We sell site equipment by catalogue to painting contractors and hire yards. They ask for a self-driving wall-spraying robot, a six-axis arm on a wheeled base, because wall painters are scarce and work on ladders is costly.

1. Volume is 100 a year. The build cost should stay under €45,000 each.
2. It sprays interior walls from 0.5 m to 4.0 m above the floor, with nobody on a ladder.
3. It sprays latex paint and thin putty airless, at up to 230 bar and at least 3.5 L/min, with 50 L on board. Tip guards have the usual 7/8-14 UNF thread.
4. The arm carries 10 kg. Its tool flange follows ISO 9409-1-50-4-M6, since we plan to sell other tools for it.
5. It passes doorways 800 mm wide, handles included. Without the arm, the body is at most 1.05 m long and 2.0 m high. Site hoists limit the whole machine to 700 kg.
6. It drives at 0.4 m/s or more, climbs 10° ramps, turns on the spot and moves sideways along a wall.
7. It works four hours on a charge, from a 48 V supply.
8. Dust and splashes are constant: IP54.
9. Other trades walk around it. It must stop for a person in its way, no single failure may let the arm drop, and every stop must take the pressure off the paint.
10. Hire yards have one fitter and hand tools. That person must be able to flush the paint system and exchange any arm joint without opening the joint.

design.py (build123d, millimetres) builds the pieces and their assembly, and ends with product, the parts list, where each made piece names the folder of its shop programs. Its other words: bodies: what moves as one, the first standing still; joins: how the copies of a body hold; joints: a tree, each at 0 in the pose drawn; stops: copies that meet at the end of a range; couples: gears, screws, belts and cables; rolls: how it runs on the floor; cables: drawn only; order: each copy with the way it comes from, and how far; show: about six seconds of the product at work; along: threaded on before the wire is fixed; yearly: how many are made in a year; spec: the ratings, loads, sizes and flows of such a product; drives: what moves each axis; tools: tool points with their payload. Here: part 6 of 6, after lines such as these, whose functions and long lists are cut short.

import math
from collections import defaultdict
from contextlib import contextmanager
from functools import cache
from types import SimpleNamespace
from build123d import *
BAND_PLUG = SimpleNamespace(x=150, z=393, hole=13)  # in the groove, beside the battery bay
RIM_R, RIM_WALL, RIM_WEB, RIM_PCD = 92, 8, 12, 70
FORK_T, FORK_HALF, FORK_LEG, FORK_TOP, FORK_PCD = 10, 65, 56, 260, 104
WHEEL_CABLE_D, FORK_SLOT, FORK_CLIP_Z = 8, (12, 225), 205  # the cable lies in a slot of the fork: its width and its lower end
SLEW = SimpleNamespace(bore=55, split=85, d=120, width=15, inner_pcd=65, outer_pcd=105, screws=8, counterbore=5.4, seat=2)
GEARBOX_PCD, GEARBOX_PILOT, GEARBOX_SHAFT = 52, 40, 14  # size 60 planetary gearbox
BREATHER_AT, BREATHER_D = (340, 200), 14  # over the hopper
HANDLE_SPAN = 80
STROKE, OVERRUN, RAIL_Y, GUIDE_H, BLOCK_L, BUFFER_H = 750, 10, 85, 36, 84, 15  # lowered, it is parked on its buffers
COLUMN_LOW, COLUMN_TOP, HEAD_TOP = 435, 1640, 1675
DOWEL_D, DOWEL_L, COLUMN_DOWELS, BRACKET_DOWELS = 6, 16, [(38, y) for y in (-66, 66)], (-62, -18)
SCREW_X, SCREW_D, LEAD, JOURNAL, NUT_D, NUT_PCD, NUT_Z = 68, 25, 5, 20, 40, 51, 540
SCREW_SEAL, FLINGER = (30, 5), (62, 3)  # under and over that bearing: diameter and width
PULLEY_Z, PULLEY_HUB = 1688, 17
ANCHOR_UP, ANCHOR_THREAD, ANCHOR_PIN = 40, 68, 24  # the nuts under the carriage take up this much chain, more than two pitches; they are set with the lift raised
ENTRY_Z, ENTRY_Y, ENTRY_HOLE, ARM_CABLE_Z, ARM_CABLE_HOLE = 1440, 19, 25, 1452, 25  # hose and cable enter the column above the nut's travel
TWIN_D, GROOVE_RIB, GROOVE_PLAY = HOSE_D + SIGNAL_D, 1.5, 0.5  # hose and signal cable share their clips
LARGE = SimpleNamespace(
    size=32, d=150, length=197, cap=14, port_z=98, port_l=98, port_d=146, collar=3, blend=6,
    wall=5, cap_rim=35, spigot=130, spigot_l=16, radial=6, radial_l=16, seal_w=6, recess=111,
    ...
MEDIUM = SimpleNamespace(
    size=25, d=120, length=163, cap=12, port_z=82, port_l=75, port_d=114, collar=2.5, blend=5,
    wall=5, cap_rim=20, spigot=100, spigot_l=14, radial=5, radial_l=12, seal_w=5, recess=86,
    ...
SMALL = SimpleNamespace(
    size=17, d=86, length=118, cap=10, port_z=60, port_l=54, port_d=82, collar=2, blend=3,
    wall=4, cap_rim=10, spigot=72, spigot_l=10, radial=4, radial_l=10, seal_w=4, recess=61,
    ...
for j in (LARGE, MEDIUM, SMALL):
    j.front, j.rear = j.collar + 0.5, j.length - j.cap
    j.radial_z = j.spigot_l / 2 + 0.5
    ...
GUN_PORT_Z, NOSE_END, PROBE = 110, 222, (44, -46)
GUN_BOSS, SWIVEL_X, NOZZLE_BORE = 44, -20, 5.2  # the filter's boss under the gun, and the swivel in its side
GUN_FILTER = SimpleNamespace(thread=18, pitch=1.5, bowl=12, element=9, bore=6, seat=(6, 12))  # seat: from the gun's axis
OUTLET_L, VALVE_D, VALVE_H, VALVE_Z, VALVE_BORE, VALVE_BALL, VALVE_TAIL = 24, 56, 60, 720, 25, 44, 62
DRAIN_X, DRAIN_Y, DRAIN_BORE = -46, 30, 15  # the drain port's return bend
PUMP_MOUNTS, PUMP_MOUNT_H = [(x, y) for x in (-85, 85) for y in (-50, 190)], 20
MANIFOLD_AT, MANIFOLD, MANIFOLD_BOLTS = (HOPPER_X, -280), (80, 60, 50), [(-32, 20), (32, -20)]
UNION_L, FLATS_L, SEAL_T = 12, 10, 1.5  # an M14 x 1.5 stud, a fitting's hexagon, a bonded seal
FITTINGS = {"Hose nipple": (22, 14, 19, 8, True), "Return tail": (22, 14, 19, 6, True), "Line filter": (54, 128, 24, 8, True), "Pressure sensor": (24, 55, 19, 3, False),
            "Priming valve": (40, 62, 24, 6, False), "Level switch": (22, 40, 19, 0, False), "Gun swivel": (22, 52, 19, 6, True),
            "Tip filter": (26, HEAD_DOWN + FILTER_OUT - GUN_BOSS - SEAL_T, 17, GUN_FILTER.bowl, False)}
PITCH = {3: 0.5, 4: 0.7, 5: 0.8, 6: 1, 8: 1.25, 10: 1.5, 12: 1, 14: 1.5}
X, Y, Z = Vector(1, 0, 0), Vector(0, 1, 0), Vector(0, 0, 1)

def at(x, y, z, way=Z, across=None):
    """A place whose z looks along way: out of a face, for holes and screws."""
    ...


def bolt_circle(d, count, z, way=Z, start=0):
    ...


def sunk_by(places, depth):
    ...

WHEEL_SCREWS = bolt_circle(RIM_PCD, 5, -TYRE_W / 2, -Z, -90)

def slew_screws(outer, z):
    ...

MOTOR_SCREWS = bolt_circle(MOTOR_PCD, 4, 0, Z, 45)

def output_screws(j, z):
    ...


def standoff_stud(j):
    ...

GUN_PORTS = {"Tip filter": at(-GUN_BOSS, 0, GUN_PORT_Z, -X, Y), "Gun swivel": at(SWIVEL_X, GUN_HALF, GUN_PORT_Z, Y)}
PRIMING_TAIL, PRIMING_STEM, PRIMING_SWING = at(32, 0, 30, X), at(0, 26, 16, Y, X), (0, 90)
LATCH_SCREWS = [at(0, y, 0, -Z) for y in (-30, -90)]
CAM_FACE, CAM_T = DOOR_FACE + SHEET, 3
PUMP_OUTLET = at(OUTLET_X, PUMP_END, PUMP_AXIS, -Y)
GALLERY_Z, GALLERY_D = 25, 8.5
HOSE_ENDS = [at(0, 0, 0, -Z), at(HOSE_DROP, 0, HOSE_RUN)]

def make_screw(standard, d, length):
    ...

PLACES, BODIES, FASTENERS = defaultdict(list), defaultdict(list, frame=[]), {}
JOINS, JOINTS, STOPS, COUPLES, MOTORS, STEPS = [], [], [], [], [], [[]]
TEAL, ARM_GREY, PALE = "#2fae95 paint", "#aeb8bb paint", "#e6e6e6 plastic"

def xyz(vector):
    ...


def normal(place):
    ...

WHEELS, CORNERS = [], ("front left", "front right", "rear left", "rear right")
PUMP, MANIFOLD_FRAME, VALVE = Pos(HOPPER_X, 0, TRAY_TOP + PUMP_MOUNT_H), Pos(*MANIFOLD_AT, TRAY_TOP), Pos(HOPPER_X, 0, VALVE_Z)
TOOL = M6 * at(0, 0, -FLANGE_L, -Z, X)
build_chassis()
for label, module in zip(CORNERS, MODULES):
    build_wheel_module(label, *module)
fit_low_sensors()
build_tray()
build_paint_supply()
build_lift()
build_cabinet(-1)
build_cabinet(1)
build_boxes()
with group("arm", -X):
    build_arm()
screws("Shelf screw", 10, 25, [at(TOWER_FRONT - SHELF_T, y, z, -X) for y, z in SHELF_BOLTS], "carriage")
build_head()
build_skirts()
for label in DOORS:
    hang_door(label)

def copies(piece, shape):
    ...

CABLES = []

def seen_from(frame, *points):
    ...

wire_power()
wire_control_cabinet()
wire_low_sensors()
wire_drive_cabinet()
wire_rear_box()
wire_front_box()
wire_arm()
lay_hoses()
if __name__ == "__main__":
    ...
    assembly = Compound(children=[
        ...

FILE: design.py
        *copies("Arm screw M3x16", make_screw("ISO10642", 3, 16)),  # Arm screw M3x16
        *copies("Arm screw M3x20", make_screw("ISO10642", 3, 20)),  # Arm screw M3x20
        *copies("Arm screw M4x10", make_screw("ISO10642", 4, 10)),  # Arm screw M4x10
        *copies("Arm screw M5x12", make_screw("ISO10642", 5, 12)),  # Arm screw M5x12
        *copies("Arm screw M6x16", make_screw("ISO10642", 6, 16)),  # Arm screw M6x16
        *copies("Button screw M4x10", make_screw("ISO7380", 4, 10)),  # Button screw M4x10
        *copies("Button screw M4x6", make_screw("ISO7380", 4, 6)),  # Button screw M4x6
        *copies("Button screw M4x8", make_screw("ISO7380", 4, 8)),  # Button screw M4x8
        *copies("Button screw M5x10", make_screw("ISO7380", 5, 10)),  # Button screw M5x10
        *copies("Button screw M5x16", make_screw("ISO7380", 5, 16)),  # Button screw M5x16
        *copies("Button screw M5x8", make_screw("ISO7380", 5, 8)),  # Button screw M5x8
        *copies("Button screw M6x10", make_screw("ISO7380", 6, 10)),  # Button screw M6x10
        *copies("Cap screw M3x20", make_screw("ISO4762", 3, 20)),  # Cap screw M3x20
        *copies("Cap screw M3x25", make_screw("ISO4762", 3, 25)),  # Cap screw M3x25
        *copies("Cap screw M3x30", make_screw("ISO4762", 3, 30)),  # Cap screw M3x30
        *copies("Cap screw M3x6", make_screw("ISO4762", 3, 6)),  # Cap screw M3x6
        *copies("Cap screw M4x20", make_screw("ISO4762", 4, 20)),  # Cap screw M4x20
        *copies("Cap screw M4x25", make_screw("ISO4762", 4, 25)),  # Cap screw M4x25
        *copies("Cap screw M4x35", make_screw("ISO4762", 4, 35)),  # Cap screw M4x35
        *copies("Cap screw M4x50", make_screw("ISO4762", 4, 50)),  # Cap screw M4x50
        *copies("Cap screw M5x10", make_screw("ISO4762", 5, 10)),  # Cap screw M5x10
        *copies("Cap screw M5x12", make_screw("ISO4762", 5, 12)),  # Cap screw M5x12
        *copies("Cap screw M5x16", make_screw("ISO4762", 5, 16)),  # Cap screw M5x16
        *copies("Cap screw M5x35", make_screw("ISO4762", 5, 35)),  # Cap screw M5x35
        *copies("Cap screw M5x45", make_screw("ISO4762", 5, 45)),  # Cap screw M5x45
        *copies("Cap screw M5x50", make_screw("ISO4762", 5, 50)),  # Cap screw M5x50
        *copies("Cap screw M6x12", make_screw("ISO4762", 6, 12)),  # Cap screw M6x12
        *copies("Cap screw M6x20", make_screw("ISO4762", 6, 20)),  # Cap screw M6x20
        *copies("Cap screw M6x25", make_screw("ISO4762", 6, 25)),  # Cap screw M6x25
        *copies("Cap screw M6x30", make_screw("ISO4762", 6, 30)),  # Cap screw M6x30
        *copies("Cap screw M6x40", make_screw("ISO4762", 6, 40)),  # Cap screw M6x40
        *copies("Cap screw M6x60", make_screw("ISO4762", 6, 60)),  # Cap screw M6x60
        *copies("Cap screw M8x16", make_screw("ISO4762", 8, 16)),  # Cap screw M8x16
        *copies("Cap screw M8x20", make_screw("ISO4762", 8, 20)),  # Cap screw M8x20
        *copies("Cap screw M8x30", make_screw("ISO4762", 8, 30)),  # Cap screw M8x30
        *copies("Cap screw M8x55", make_screw("ISO4762", 8, 55)),  # Cap screw M8x55
        *copies("Cover screw M4x10", make_screw("ISO7380", 4, 10)),  # Cover screw M4x10
        *copies("Cover screw M4x8", make_screw("ISO7380", 4, 8)),  # Cover screw M4x8
        *copies("Cover screw M5x12", make_screw("ISO7380", 5, 12)),  # Cover screw M5x12
        *copies("Cover screw M5x8", make_screw("ISO7380", 5, 8)),  # Cover screw M5x8
        *copies("Flat screw M4x10", make_screw("ISO10642", 4, 10)),  # Flat screw M4x10
        *copies("Flat screw M6x20", make_screw("ISO10642", 6, 20)),  # Flat screw M6x20
        *copies("Flat screw M8x25", make_screw("ISO10642", 8, 25)),  # Flat screw M8x25
        *copies("Flat screw M8x40", make_screw("ISO10642", 8, 40)),  # Flat screw M8x40
        *copies("Foot screw M8x25", make_screw("ISO4762", 8, 25)),  # Foot screw M8x25
        *copies("Set screw M4x5", make_screw("ISO4026", 4, 5)),  # Set screw M4x5
        *copies("Set screw M4x6", make_screw("ISO4026", 4, 6)),  # Set screw M4x6
        *copies("Shelf screw M10x25", make_screw("ISO10642", 10, 25)),  # Shelf screw M10x25
        *copies("Tapping screw 3.5x19", make_screw("TAPPING", 3.5, 19)),  # Tapping screw 3.5x19
        *copies("Tapping screw 3.5x35", make_screw("TAPPING", 3.5, 35)),  # Tapping screw 3.5x35
        *copies("Tapping screw 3.5x9.5", make_screw("TAPPING", 3.5, 9.5)),  # Tapping screw 3.5x9.5
    ])

STEEL, SHEET_STEEL, ALU, STAINLESS = "mild steel S235", "steel DC01", "aluminium 6061-T6", "stainless steel 304"


def made(folder, material, finish, **more):
    return {"folder": folder, "material": material, "finish": finish, **more}


def bought(what, finish, grams, **more):
    return {"bought": what, "finish": finish, "grams": grams, **more}


def female(places, d, depth, pitch=0):
    return [{"male": False, "d": d, "pitch": pitch or PITCH[d], "from": xyz(p.position), "to": xyz(p.position - normal(p) * depth)} for p in places]


def male(d, length, pitch=0):
    return [{"male": True, "d": d, "pitch": pitch or PITCH[d], "from": [0, 0, 0], "to": [0, 0, -length]}]


def fitting(name, what, grams):
    length = FITTINGS[name][1]
    union = {"male": True, "d": 14, "pitch": PITCH[14], "from": [0, 0, length], "to": [0, 0, length + UNION_L]}
    return bought(what, "stainless steel", grams, threads=male(14, UNION_L) + [union] * (name == "Hose nipple"))  # the long hoses' nuts on the others are left out


def flow(bar, bore, frame, inlet, outlet, **valve):
    start, end = seen_from(frame, inlet, outlet)
    return {"of": "paint", "bar": bar, "in": xyz(start), "out": xyz(end), "bore": bore, **valve}


def joint_pieces(j):
    n, (stator, rotor, brake, gear) = j.size, j.grams
    motor = f"frameless motor {j.stator_d} x {j.stator_l}, 48 V {j.watts} W"
    reducer = f"strain wave reducer size {n}, {j.ratio}:1, high-torque hat type with crossed roller bearing"
    holding = f"spring brake {j.brake_d} x {j.brake_l}, 24 V"
    return {
        f"Housing {n}": made(f"housing_{n}", "aluminium A356", ARM_GREY),
        f"Joint cap {n}": made(f"joint_cap_{n}", "PA12", ARM_GREY),
        f"Output flange {n}": made(f"output_flange_{n}", ALU, ARM_GREY),
        f"Motor can {n}": made(f"motor_can_{n}", ALU, "aluminium"),
        f"Rear shield {n}": made(f"rear_shield_{n}", ALU, "aluminium"),
        f"Rotor shaft {n}": made(f"rotor_shaft_{n}", "alloy steel 42CrMo4", "steel"),
        f"Cable tube {n}": made(f"cable_tube_{n}", "stainless steel 420", "stainless steel"),
        f"Driver board {n}": made(f"driver_board_{n}", "FR4", "green plastic"),
        f"Stator {n}": bought(motor, "copper", stator),
        f"Rotor {n}": bought(motor, "steel", rotor),
        f"Wave generator {n}": bought(reducer, "steel", round(0.12 * gear)),
        f"Flexspline {n}": bought(reducer, "steel", round(0.1 * gear)),
        f"Circular spline {n}": bought(reducer, "blackened steel", round(0.15 * gear)),
        f"Output bearing {n} outer": bought(reducer, "steel", round(0.36 * gear)),
        f"Output bearing {n} inner": bought(reducer, "steel", round(0.27 * gear), threads=female(output_screws(j, j.bearing_z), j.bolt, j.brim_z - j.bearing_z - 1)),
        f"Lip seal {n}": bought(f"shaft seal {j.spigot} x {j.gear_d} x {j.seal_w}", "black rubber", j.seal_w ** 2 // 2, material="rubber NBR"),
        f"Tube seal {n}": bought(f"shaft seal {j.tube[0]} x {j.bearing[1] - 1} x {j.tube_seal}", "black rubber", j.tube_seal, material="rubber FKM"),
        f"Tube bush {n}": bought(f"flanged dry bush {j.tube[0]} x {j.board_bore}", "#d9d2b0 plastic", 1, material="acetal (POM)"),
        f"Joint plug {n}": bought(f"keyed round plug and socket for a {j.tube_bore:g} mm bore, 48 V {'40 and 25' if j is LARGE else 25} A with signal pins", "black plastic", j.size),
        f"Lead grommet {n}": bought(f"rubber grommet for a {j.lead_hole} mm hole", "black rubber", 1, material="rubber"),
        f"Brake {n}": bought(holding, "blackened steel", round(0.85 * brake)),
        f"Brake disc {n}": bought(holding, "steel", round(0.15 * brake)),
        f"Motor encoder {n}": bought(f"encoder magnet ring, bore {j.bearing[1] - 2}, steel carrier with a 3.4 x 2 track of bonded NdFeB, {j.ring_poles} axial poles", "steel", j.bearing[1]),
        f"Output encoder {n}": bought(f"encoder magnet ring {j.tube[0]} x {j.bearing[1]}, diametral, NdFeB N40SH", "steel", j.tube[0] // 3),
        f"Wave washer {n}": bought(f"wave washer for a {j.bearing[2]} mm bearing seat, 2.5 high when free", "steel", 1),
        f"Standoff {n}": bought(f"hexagon standoff M3 x {j.standoff}", "brass", 4, threads=male(3, standoff_stud(j)) + female([at(0, 0, j.standoff)], 3, 7)),
        f"O-ring {n}": {"bought": f"ORING {j.d - 7}x2"},
    }


DUMP_VALVE = "priming and relief valve 250 bar, open without power, with solenoid 24 V 12 W and hand dump lever"
BALL_VALVE = "three-way L-port ball valve DN25, three-piece, with stem extension, socket-weld end and hose tails"
PIECES = {
    "Deck": made("deck", STEEL, TEAL),
    "Bulkhead": made("bulkhead", STEEL, TEAL),
    "Band": made("band", STEEL, TEAL),
    "Wheel deck": made("wheel_deck", STEEL, TEAL),
    "Battery floor": made("battery_floor", STEEL, TEAL),
    "Socket waist": made("socket_waist", STEEL, TEAL),
    "Waist": made("waist", STEEL, TEAL),
    "Post": made("post", STEEL, TEAL),
    "Tray": made("tray", STEEL, TEAL),
    "Hatch frame": made("hatch_frame", SHEET_STEEL, TEAL),
    "Bay panel": made("bay_panel", SHEET_STEEL, TEAL),
    "Skirt": made("skirt", SHEET_STEEL, TEAL),
    "Skirt ledge": made("skirt_ledge", SHEET_STEEL, TEAL),
    "Battery": bought("LiFePO4 battery 48 V 173 Ah with BMS protection, thermistor and shrouded socket", "dark grey paint", 70000),
    "Battery plug": bought("keyed battery plug 48 V 175 A with handle", "grey plastic", 220),
    "Battery slide": made("battery_slide", "acetal (POM)", "white plastic"),
    "Battery stop": made("battery_stop", STEEL, TEAL),
    "Scanner": bought("navigation laser scanner 270 degrees with Ethernet, 24 V 4 W", "#35a892 plastic", 400, threads=female(bolt_circle(50, 3, 0), 4, 10)),
    "Safety scanner": bought("safety laser scanner 270 degrees, PL d, 3 m field, with two safety outputs, 24 V 4 W", "black plastic", 600),
    "Scanner bracket": made("scanner_bracket", STEEL, TEAL),
    "Floor sensor": bought("optical safety distance sensor M12 x 1, 24 V, switching at 350 mm", "stainless steel", 30, threads=[{"male": True, "d": 12, "pitch": 1, "from": [0, 0, 10], "to": [0, 0, -49]}]),
    "Blanking plug": bought(f"rubber blanking plug for a {BAND_PLUG.hole} mm hole", "black rubber", 1, material="rubber"),
    "Charge socket": bought("charging socket 48 V 50 A with pilot contact and cap", "#2fae95 plastic", 90),
    "Module plate": made("module_plate", STEEL, "black paint"),
    "Fork": made("fork", "structural steel S355", "black paint"),
    "Cable cover": made("cable_cover", "galvanised steel DX51D", "zinc steel"),
    "Wheel cable clip": bought(f"cushioned clip for an {WHEEL_CABLE_D} mm cable", "black plastic", 5),
    "Steering gear": made("steering_gear", "steel C45", "blackened steel"),
    "Pinion": made("pinion", "steel C45", "blackened steel"),
    "Rim": made("rim", ALU, "#1e1e1e paint"),
    "Tyre": made("tyre", "rubber NR", "black rubber"),
    "Slew outer ring": bought("crossed roller bearing 55 x 120 x 15", "steel", 630),
    "Slew inner ring": bought("crossed roller bearing 55 x 120 x 15", "steel", 370, threads=female(slew_screws(False, 0), 5, SLEW.width)),
    "Steering motor": bought("servo motor 48 V 200 W with 40:1 planetary gearbox and absolute encoder", "black paint", 2100, threads=female(bolt_circle(GEARBOX_PCD, 4, 0, -Z, 45), 5, 10)),
    "Steering shaft": bought("servo motor 48 V 200 W with 40:1 planetary gearbox and absolute encoder", "steel", 110),
    "Wheel drive": bought("wheel drive: servo motor 48 V 400 W with 50:1 planetary gearbox, brake, encoder and hub bearings", "black paint", 5200, threads=female(bolt_circle(FORK_PCD, 4, FORK_LEG, Z, 45), 8, 16)),
    "Wheel hub": bought("wheel drive: servo motor 48 V 400 W with 50:1 planetary gearbox, brake, encoder and hub bearings", "blackened steel", 1500, threads=female(sunk_by(WHEEL_SCREWS, RIM_WEB), 8, 16)),
    "Wheel spring": bought("rubber-metal mount 50 x 20, two M10 studs", "black rubber", 130, threads=[*male(10, 10), {"male": True, "d": 10, "pitch": 1.5, "from": [0, 0, 20], "to": [0, 0, 45]}]),
    "Nylon nut M10": {"bought": "ISO7040 M10"},
    "Thin nut M10": {"bought": "ISO4035 M10"},
    "Switch nut": {"bought": "ISO4035 M12x1"},
    "Washer M6": {"bought": "ISO7089 M6"},
    "Gear guard": made("gear_guard", "ABS", "black plastic"),
    "Column": made("column", "aluminium 6063-T6", TEAL),
    "Screw guard": made("screw_guard", "PA12", "white plastic"),
    "Mast shroud": made("mast_shroud", SHEET_STEEL, TEAL),
    "Stage": made("stage", "aluminium 6063-T6", TEAL),
    "Stage foot": made("stage_foot", STEEL, "zinc steel"),
    "Stop block": made("stop_block", ALU, "aluminium"),
    "Carriage": made("carriage", "aluminium 6063-T6", TEAL),
    "Mast foot": made("mast_foot", ALU, "aluminium"),
    "Head plate": made("head_plate", ALU, "aluminium"),
    "Nut bracket": made("nut_bracket", ALU, "aluminium"),
    "Chain bar": made("chain_bar", ALU, "aluminium"),
    "Retainer": made("retainer", STEEL, "zinc steel"),
    "Carriage foot": made("carriage_foot", STEEL, "zinc steel"),
    "Carriage cap": made("carriage_cap", STEEL, TEAL),
    "Stage cap": made("stage_cap", STEEL, TEAL),
    "Sheave": made("sheave", "steel C45", "blackened steel"),
    "Sheave axle": made("sheave_axle", "steel C45", "blackened steel"),
    "Sheave catch": made("sheave_catch", ALU, "aluminium"),
    "Sheave spacer": made("sheave_spacer", "free-cutting steel 11SMnPb30", "blackened steel"),
    "Lift dowel": {"bought": f"ISO2338 {DOWEL_D}x{DOWEL_L}"},
    "Safety edge": bought("pressure-sensitive safety edge 25 x 60 on its carrier, 40 mm of give, four wires, 24 V", "black rubber", 190),
    "Column rail": bought("linear guide rail size 25, 1200 long", "steel", 3850),
    "Carriage rail": bought("linear guide rail size 25, 1260 long", "steel", 4050),
    "Rail cap": bought("hole cap for a size 25 guide rail, 11 x 2.5", "black plastic", 0.3, material="acetal (POM)"),
    "Guide block": bought("flanged ball guide block size 25 with wipers", "steel", 590),
    "Ball screw": bought("ball screw 25 x 5 with hardened, ground journals and a flanged nut with wipers", "steel", 4600, threads=[{"male": True, "d": JOURNAL, "pitch": 1, "from": [0, 0, HEAD_TOP], "to": [0, 0, PULLEY_Z]}]),
    "Ball nut": bought("ball screw 25 x 5 with hardened, ground journals and a flanged nut with wipers", "steel", 420),
    "Safety nut": bought("bronze safety nut for a 25 x 5 ball screw, 48 x 48 x 30", "brass", 350),
    "Screw seal": bought(f"shaft seal {JOURNAL} x {SCREW_SEAL[0]} x {SCREW_SEAL[1]}", "black rubber", 3, material="rubber NBR"),
    "Flinger": bought(f"rubber flinger disc {SCREW_D} x {FLINGER[0]} x {FLINGER[1]}", "black rubber", 9, material="rubber NBR"),
    "Lift motor": bought("servo motor 48 V 750 W with 3.2 N m brake and absolute encoder, tapped flange", "black paint", 3360, threads=female(MOTOR_SCREWS, 6, 12)),
    "Lift rotor": bought("servo motor 48 V 750 W with 3.2 N m brake and absolute encoder, tapped flange", "steel", 240),
    "Screw brake": bought("spring brake 8 N m with encoder, 24 V 22 W", "blackened steel", 1100),
    "Screw brake disc": bought("spring brake 8 N m with encoder, 24 V 22 W", "steel", 110),
    "Screw pulley": bought("toothed pulley HTD 5M, 36 teeth, keyed bore 16", "aluminium", 150, threads=female([at(PULLEY_HUB, 0, 25, X)], 4, 7)),
    "Motor pulley": bought("toothed pulley HTD 5M, 24 teeth, keyed bore 19", "aluminium", 65, threads=female([at(PULLEY_HUB, 0, 25, X)], 4, 4.7)),
    "Belt": bought("toothed belt HTD 430-5M-15", "black rubber", 25, material="rubber"),
    "Lock nut": bought("precision lock nut M20 x 1", "blackened steel", 40, threads=[{"male": False, "d": JOURNAL, "pitch": 1, "from": [0, 0, 0], "to": [0, 0, 10]}]),
    "Chain anchor": bought("leaf chain anchor bolt M10", "zinc steel", 50, threads=male(10, ANCHOR_THREAD)),
    "Buffer": bought("rubber buffer 20 x 15, M6 stud", "black rubber", 15, threads=male(6, 10)),
    "Stage buffer": bought("rubber buffer 30 x 10, M6 stud", "black rubber", 22, threads=male(6, 10)),
    "End switch": bought("inductive safety sensor M12 x 1, 24 V, 4 mm on any metal", "stainless steel", 30, threads=[{"male": True, "d": 12, "pitch": 1, "from": [0, 0, 10], "to": [0, 0, -49]}]),
    "Shim": bought("shim DIN 988 20 x 26 x 1.5", "steel", 3),
    "Axle washer": bought("large washer ISO 7093 M8", "zinc steel", 6),
    "Bearing 6004 outer": {"bought": "BEARING 6004"},
    "Bearing 6004 inner": {"bought": "BEARING 6004"},
    "Bearing 6804 outer": {"bought": "BEARING 6804"},
    "Bearing 6804 inner": {"bought": "BEARING 6804"},
    "Bearing NU204 outer": bought("cylindrical roller bearing NU204, 20 x 47 x 14", "steel", 80),
    "Bearing NU204 inner": bought("cylindrical roller bearing NU204, 20 x 47 x 14", "steel", 30),
    "Bearing 7204 pair outer": bought("matched pair of angular contact ball bearings 7204, 20 x 47 x 28", "steel", 150),
    "Bearing 7204 pair inner": bought("matched pair of angular contact ball bearings 7204, 20 x 47 x 28", "steel", 70),
    "Bearing 6806 outer": bought("ball bearing 6806-2RS, 30 x 42 x 7", "steel", 16),
    "Bearing 6806 inner": bought("ball bearing 6806-2RS, 30 x 42 x 7", "steel", 9),
    "Bearing 6808 outer": bought("ball bearing 6808-2RS, 40 x 52 x 7", "steel", 21),
    "Bearing 6808 inner": bought("ball bearing 6808-2RS, 40 x 52 x 7", "steel", 12),
    "Shelf plate": made("shelf_plate", STEEL, TEAL),
    "Shelf apron": made("shelf_apron", STEEL, TEAL),
    "Gusset": made("gusset", STEEL, TEAL),
    "Shelf back": made("shelf_back", STEEL, TEAL),
    "Shelf rib": made("shelf_rib", STEEL, TEAL),
    "Foot dowel": {"bought": "ISO2338 8x20"},
    "Tool dowel": {"bought": "ISO2338 6x16"},
    **{f"Clock pin {d}": {"bought": f"ISO2338 {d}x{length}"} for d, length in (LARGE.pin, SMALL.pin)},
    "Hinge pin": {"bought": "ISO2338 3x36"},
    "Arm foot": made("arm_foot", ALU, ARM_GREY),
    "Shoulder adapter": made("shoulder_adapter", ALU, ARM_GREY),
    "Elbow adapter": made("elbow_adapter", ALU, ARM_GREY),
    "Wrist adapter": made("wrist_adapter", ALU, ARM_GREY),
    "Upper arm tube": made("upper_arm_tube", ALU, ARM_GREY),
    "Forearm tube": made("forearm_tube", ALU, ARM_GREY),
    "Elbow": made("elbow", "aluminium A356", ARM_GREY),
    "Tool flange": made("tool_flange", ALU, "#7d7b7b paint"),
    "Tool plate": made("tool_plate", ALU, "aluminium"),
    "Head shell": made("head_shell", SHEET_STEEL, TEAL),
    "Head side": made("head_side", SHEET_STEEL, TEAL),
    "Head top": made("head_top", SHEET_STEEL, TEAL),
    "Head belly": made("head_belly", SHEET_STEEL, TEAL),
    "Link plug": bought("keyed in-line plug and socket 48 V 25 A with signal pins, on a stick-on saddle", "black plastic", 20),
    "Hose grommet": bought(f"rubber grommet for a {ENTRY_HOLE} mm hole", "black rubber", 3, material="rubber"),
    "Hose clip": bought("cushioned clip for a 12 mm hose", "#aeb8bb plastic", 7),
    "Cable clip": bought("cushioned clip for a 14 mm cable", "#aeb8bb plastic", 8),
    "Twin clip": bought(f"cushioned clip for an {TWIN_D} mm bundle", "#aeb8bb plastic", 9),
    "Spray gun": bought("automatic airless spray gun 250 bar with solenoid valve 24 V 15 W", "stainless steel", 1300, threads=[{"male": True, "d": 22.2, "pitch": 1.814, "from": [0, 0, NOSE_END - 10], "to": [0, 0, NOSE_END + 2]},
                        *female([GUN_PORTS["Gun swivel"]], 14, UNION_L), *female([GUN_PORTS["Tip filter"]], GUN_FILTER.thread, UNION_L, GUN_FILTER.pitch)]),
    "Tip guard": bought("tip guard 7/8-14 UNF with reversible carbide tip", "#2b2b2b plastic", 70, threads=[{"male": False, "d": 22.2, "pitch": 1.814, "from": [0, 0, 0], "to": [0, 0, 12]}]),
    "Tip filter": bought("gun filter 250 bar, bowl M18 x 1.5 with 60 mesh element", "stainless steel", 300, threads=male(GUN_FILTER.thread, UNION_L, GUN_FILTER.pitch)),
    "Gun swivel": fitting("Gun swivel", "hose swivel 250 bar", 130),
    "Hose nipple": fitting("Hose nipple", "hose nipple 250 bar", 45),
    "Return tail": fitting("Return tail", "bulkhead hose union M14 x 1.5 with non-return valve", 45),
    "Pressure sensor": fitting("Pressure sensor", "pressure sensor 250 bar, 24 V", 90),
    "Priming valve": fitting("Priming valve", DUMP_VALVE, 500),
    "Priming lever": bought(DUMP_VALVE, "#c0281e paint", 60),
    "Line filter": fitting("Line filter", "line filter 250 bar, 30 mesh", 1300),
    "Level switch": fitting("Level switch", "capacitive level switch M14 x 1.5, 24 V", 60),
    "Bonded seal": bought("self-centring bonded seal M14, stainless with FKM lip, 400 bar", "stainless steel", 2),
    "Filter seal": bought("self-centring bonded seal M18, stainless with FKM lip, 400 bar", "stainless steel", 3),
    "Hose union": bought("bulkhead union M14 x 1.5, 250 bar", "stainless steel", 45, threads=male(14, 2 * UNION_L)),
    "Tool node": bought("potted CAN input and output module, 48 V in, 24 V 1 A out", "black plastic", 60),
    "Probe": bought("wall distance probe 24 V", "#85878a plastic", 45),
    "Front wall": made("front_wall", SHEET_STEEL, TEAL),
    "Front lid": made("front_lid", SHEET_STEEL, TEAL),
    "Front back": made("front_back", SHEET_STEEL, TEAL),
    "Control cabinet shell": made("control_cabinet_shell", SHEET_STEEL, TEAL),
    "Control cabinet back": made("control_cabinet_back", SHEET_STEEL, TEAL),
    "Drive cabinet shell": made("drive_cabinet_shell", SHEET_STEEL, TEAL),
    "Drive cabinet back": made("drive_cabinet_back", SHEET_STEEL, TEAL),
    "Side cover": made("side_cover", SHEET_STEEL, TEAL),
    "Wear strip": bought("self-adhesive UHMW-PE slide tape 20 x 1, 940 long", "black plastic", 18),
    "Rear wall": made("rear_wall", SHEET_STEEL, TEAL),
    "Rear top": made("rear_top", SHEET_STEEL, TEAL),
    "Breather": bought(f"tank breather M{BREATHER_D} x 1.5 with splash cap", "#2fae95 plastic", 6, material="PP", threads=male(BREATHER_D, UNION_L)),
    "Hood roof": made("hood_roof", SHEET_STEEL, TEAL),
    "Hood side": made("hood_side", SHEET_STEEL, TEAL),
    "Button recess": made("button_recess", SHEET_STEEL, TEAL),
    "Cabinet door": made("cabinet_door", SHEET_STEEL, TEAL),
    "Cabinet door rib": made("cabinet_door_rib", STEEL, TEAL),
    "Cabinet door gasket": made("cabinet_door_gasket", "foam", "dark grey foam"),
    "Drive door": made("drive_door", SHEET_STEEL, TEAL),
    "Drive door rib": made("drive_door_rib", STEEL, TEAL),
    "Drive door gasket": made("drive_door_gasket", "foam", "dark grey foam"),
    "Pump door": made("pump_door", SHEET_STEEL, TEAL),
    "Pump door gasket": made("pump_door_gasket", "foam", "dark grey foam"),
    "Battery hatch": made("battery_hatch", SHEET_STEEL, TEAL),
    "Battery hatch gasket": made("battery_hatch_gasket", "foam", "dark grey foam"),
    "Hopper lid": made("hopper_lid", SHEET_STEEL, TEAL),
    "Hopper lid gasket": made("hopper_lid_gasket", "foam", "dark grey foam"),
    "Exhaust vent": made("exhaust_vent", "PA12", PALE),
    "Inlet vent": made("inlet_vent", "PA12", PALE),
    "Pump vent": made("pump_vent", "PA12", PALE),
    "Front vent": made("front_vent", "PA12", PALE),
    "Ball corner": bought("weld-in ball corner R45 x 1.5", TEAL, 36, material=SHEET_STEEL),
    "Wall lug": bought("weld-on hinge, frame half", TEAL, 12, material=STEEL),
    "Door lug": bought("weld-on hinge, door half with stop", TEAL, 7, material=STEEL),
    "Hinge base": bought("concealed weld-on hinge 90 degrees, frame half", TEAL, 30, material=STEEL),
    "Hinge arm": bought("concealed weld-on hinge 90 degrees, door half", TEAL, 100, material=STEEL),
    "Panel hook": made("panel_hook", STEEL, TEAL),
    "Panel rest": made("panel_rest", STEEL, TEAL),
    "Exhaust mat": made("exhaust_mat", "foam", "white foam"),
    "Inlet mat": made("inlet_mat", "foam", "white foam"),
    "Pump mat": made("pump_mat", "foam", "white foam"),
    "Front mat": made("front_mat", "foam", "white foam"),
    "Latch body": bought("quarter-turn handle lock 120 x 28", "#77797b paint", 110, threads=female(LATCH_SCREWS, 4, 6)),
    "Latch handle": bought("quarter-turn handle lock 120 x 28", "#6c6e70 paint", 70, threads=female([at(0, 0, 0.2 - CAM_FACE - CAM_T, -Z)], 5, 9)),
    "Latch cam": bought("lock cam 44 long, square 8", "zinc steel", 20),
    "Lid handle": bought("bow handle, 80 centres", "#8fa5a3 paint", 45, threads=female([at(x, 0, 0, -Z) for x in (-HANDLE_SPAN / 2, HANDLE_SPAN / 2)], 4, 7)),
    "Fan 80": bought("fan 80 x 25, 24 V 2 W", "black plastic", 80),
    "Fan 120": bought("fan 120 x 25, 24 V 4 W", "black plastic", 160),
    "Stop button": bought("emergency stop button 22 mm, two break contacts", "#e00f22 plastic", 50, threads=[{"male": True, "d": 22, "pitch": 1, "from": [0, 0, 0], "to": [0, 0, -16]}]),
    "Key switch": bought("two-pole key switch 22 mm, 60 V", "chrome", 50, threads=[{"male": True, "d": 22, "pitch": 1, "from": [0, 0, 0], "to": [0, 0, -16]}]),
    "Start button": bought("lit push button 22 mm, green, 24 V", "#12d83a plastic", 50, threads=[{"male": True, "d": 22, "pitch": 1, "from": [0, 0, 0], "to": [0, 0, -16]}]),
    "Halt button": bought("lit push button 22 mm, red, 24 V", "#e00f22 plastic", 50, threads=[{"male": True, "d": 22, "pitch": 1, "from": [0, 0, 0], "to": [0, 0, -16]}]),
    "Button nut": bought("ring nut M22 x 1", "black plastic", 3, threads=[{"male": False, "d": 22, "pitch": 1, "from": [0, 0, 0], "to": [0, 0, 6]}]),
    "Hopper gasket": made("hopper_gasket", "foam", "dark grey foam"),
    "Suction hose": bought("EPDM suction hose 32 x 40, moulded 180 degree bend R70", "black rubber", 190, material="rubber EPDM"),
    "Hose clamp": bought("stainless worm-drive hose clamp 32 to 50", "stainless steel", 20),
    "Hopper trough": made("hopper_trough", STAINLESS, "stainless steel"),
    "Hopper brace": made("hopper_brace", STAINLESS, "stainless steel"),
    "Hopper end": made("hopper_end", STAINLESS, "stainless steel"),
    "Hopper outlet": made("hopper_outlet", STAINLESS, "stainless steel"),
    "Hopper valve": bought(BALL_VALVE, "stainless steel", 1000, material=STAINLESS),
    "Hopper lever": bought(BALL_VALVE, "stainless steel", 300, material=STAINLESS),
    "Manifold": made("manifold", STAINLESS, "stainless steel"),
    "Sealing nut": bought("sealing nut M14 x 1.5", "stainless steel", 8, threads=female([at(0, 0, 7)], 14, 7)),
    "Strainer": bought("suction strainer 34 x 70", "stainless steel", 50, material=STAINLESS),
    "Pump": bought("airless piston pump 230 bar 4 L/min with brushless motor 48 V 2 kW", "#3a4f8f paint", 32000, threads=[{"male": True, "d": 14, "pitch": PITCH[14], "from": xyz(PUMP_OUTLET.position), "to": xyz(PUMP_OUTLET.position - Y * UNION_L)}]),
    "Pressure hose": bought("conductive thermoplastic paint hose DN6, 250 bar, least radius 40, with swaged swivel nuts M14 x 1.5", "black rubber", 130, threads=female(HOSE_ENDS, 14, UNION_L)),
    "Pump mount": bought("rubber-metal mount 30 x 20, M6 stud and thread", "black rubber", 40, threads=male(6, 10) + female([at(0, 0, PUMP_MOUNT_H)], 6, 8)),
    "Control backplate": made("control_backplate", "galvanised steel DX51D", "zinc steel"),
    "Drive backplate": made("drive_backplate", "galvanised steel DX51D", "zinc steel"),
    "Computer": bought("fanless industrial computer with CAN and Ethernet, 24 V 45 W", "black paint", 2200),
    "Contactor": bought("DC contactor 48 V 150 A with mirror contact, coil 24 V", "black plastic", 450),
    "Precharge resistor": bought("precharge resistor 22 ohm 50 W with relay", "aluminium", 70),
    "Main fuse": bought("fuse 125 A 80 V in holder", "black plastic", 180),
    "Charge fuse": bought("fuse 63 A 80 V in holder", "black plastic", 180),
    "Isolator": bought("battery isolator switch 48 V 200 A", "#c0281e plastic", 350),
    "Wheel servo drive": bought("two-axis servo drive 48 V, 2 x 30 A peak, with CAN, safe stop, safe speed, safe torque off and brake output", "dark grey paint", 800),
    "Lift servo drive": bought("servo drive 48 V 60 A peak with CAN, safe stop, safe brake control, safe torque off, two encoder inputs and two brake outputs", "dark grey paint", 1100),
    "Pump drive": bought("brushless motor drive 48 V 60 A with CAN, safe torque off and fan outputs", "dark grey paint", 1900),
    "Tilt sensor": bought("two-axis safety inclinometer with two safety outputs and CAN, 24 V", "black plastic", 150),
    "Arm controller": bought("six-axis motion controller 48 V with safe torque off, brake chopper and fan output", "dark grey paint", 3000),
    "DIN rail": bought("DIN rail 35 x 7.5, 190 long", "zinc steel", 65),
    "Safety relay": bought("configurable two-channel safety relay 24 V, 32 inputs, instant and timed outputs, 15 ms, DIN clip", "#e6c000 plastic", 280),
    "Network switch": bought("Ethernet switch 24 V, DIN clip", "grey plastic", 250),
    "IO module": bought("input and output module 24 V, DIN clip", "grey plastic", 300),
    "Radio": bought("wireless client 2.4 and 5 GHz, 24 V, DIN clip", "grey plastic", 320),
    "Converter": bought("DC converter 48 V to 24 V 240 W with input fuse and ignition input with off delay, under 1 mA when off, DIN clip", "aluminium", 800),
    "Breakers": bought("DC breakers C40 and C25 with 125 A feed and return bars, DIN clip", "white plastic", 360),
    "Branch fuses": bought("eight electronic fuses 24 V, 2 to 4 A, DIN clip", "grey plastic", 150),
    "Drive breakers": bought("DC breakers C63, C32 and 4 x C25 with 125 A feed and return bars, DIN clip", "white plastic", 900),
    "Terminals": bought("distribution terminals 160 A, DIN clip", "grey plastic", 220),
    "Clinch nut M3": {"bought": "CLINCH M3"},
    "Clinch nut M4": {"bought": "CLINCH M4"},
    "Clinch nut M5": {"bought": "CLINCH M5"},
    "Clinch nut M6": {"bought": "CLINCH M6"},
    "Stud": {"bought": "STUD M5x12"},
    "Nut M5": {"bought": "ISO4032 M5"},
    **joint_pieces(LARGE), **joint_pieces(MEDIUM), **joint_pieces(SMALL), **FASTENERS,
}

for piece in ("Battery", "Battery plug", "Charge socket", "Scanner", "Safety scanner", "Floor sensor", "Steering motor", "Steering shaft", "Wheel drive", "Wheel hub",
              "Lift motor", "Lift rotor", "Screw brake", "Screw brake disc", "End switch", "Safety edge", "Spray gun", "Probe"):  # outside the cabinets and boxes
    PIECES[piece]["bought"] += ", IP54"

product = {
    "name": "Wall-spraying robot with lift and six-axis arm",
    "yearly": 100,
    "pieces": PIECES,
    "bodies": dict(BODIES),
    "joins": JOINS,
    "joints": JOINTS,
    "stops": STOPS,
    "couples": COUPLES,
    "drives": MOTORS,
    "tools": [{"on": "Tool flange-1", "at": xyz(TOOL.position), "payload_kg": 10}],
    "rolls": {"along": [-1, 0, 0], "wheels": WHEELS},
    "cables": CABLES,
    "order": STEPS[0],
    "show": [{"move": {"roll": 400}, "seconds": 1.2},
             {"move": {"J1": 10, "J2": 10, "J3": -35, "J4": -25, "J5": -10}, "seconds": 1},
             {"move": {"lift": STROKE, "J2": -5, "J3": -70, "J4": -75}, "seconds": 2},
             {"move": {"J1": -25, "J5": 25, "J6": 90}, "seconds": 1},
             {"move": {"lift": 0, "J2": 25, "J3": -25, "J4": 0}, "seconds": 2},
             {"move": {"J1": 0, "J2": 0, "J3": 0, "J4": 0, "J5": 0, "J6": 0, **{f"{corner} steering": 90 for corner in CORNERS}}, "seconds": 1}],
    "spec": {"grams": 600000, "volts": 48, "ip": 54, "run_hours": 4, "mates": [["Tool flange-1", "PCD 50"]],
             "loads": [{"on": "Tool flange-1", "newtons": 100, "way": [0, 0, -1], "at": xyz(TOOL.position)}, {"in": "Manifold-1", "bar": 230}],
             "flows": [flow(230, 6, MANIFOLD_FRAME, (0, MANIFOLD[1] / 2 + 20, GALLERY_Z), (0, 0, MANIFOLD[2] + 135)),
                       flow(230, 5, TOOL, (SWIVEL_X, 80, GUN_PORT_Z), (0, 0, NOSE_END)),
                       flow(230, 5, PLACES["Priming valve"][0], (0, 0, 2 - UNION_L), PRIMING_TAIL.position - X * 2, open={"priming lever": 90}, shut={"priming lever": 0}),
                       flow(0.1, 20, VALVE, (0, 0, VALVE_H / 2), (0, 5 - VALVE_TAIL, 0), open={"hopper lever": 0}, shut={"hopper lever": 90}),
                       flow(0.1, 12, VALVE, (0, 0, VALVE_H / 2), (DRAIN_X, 5, 0), open={"hopper lever": -90}, shut={"hopper lever": 0})]},
}
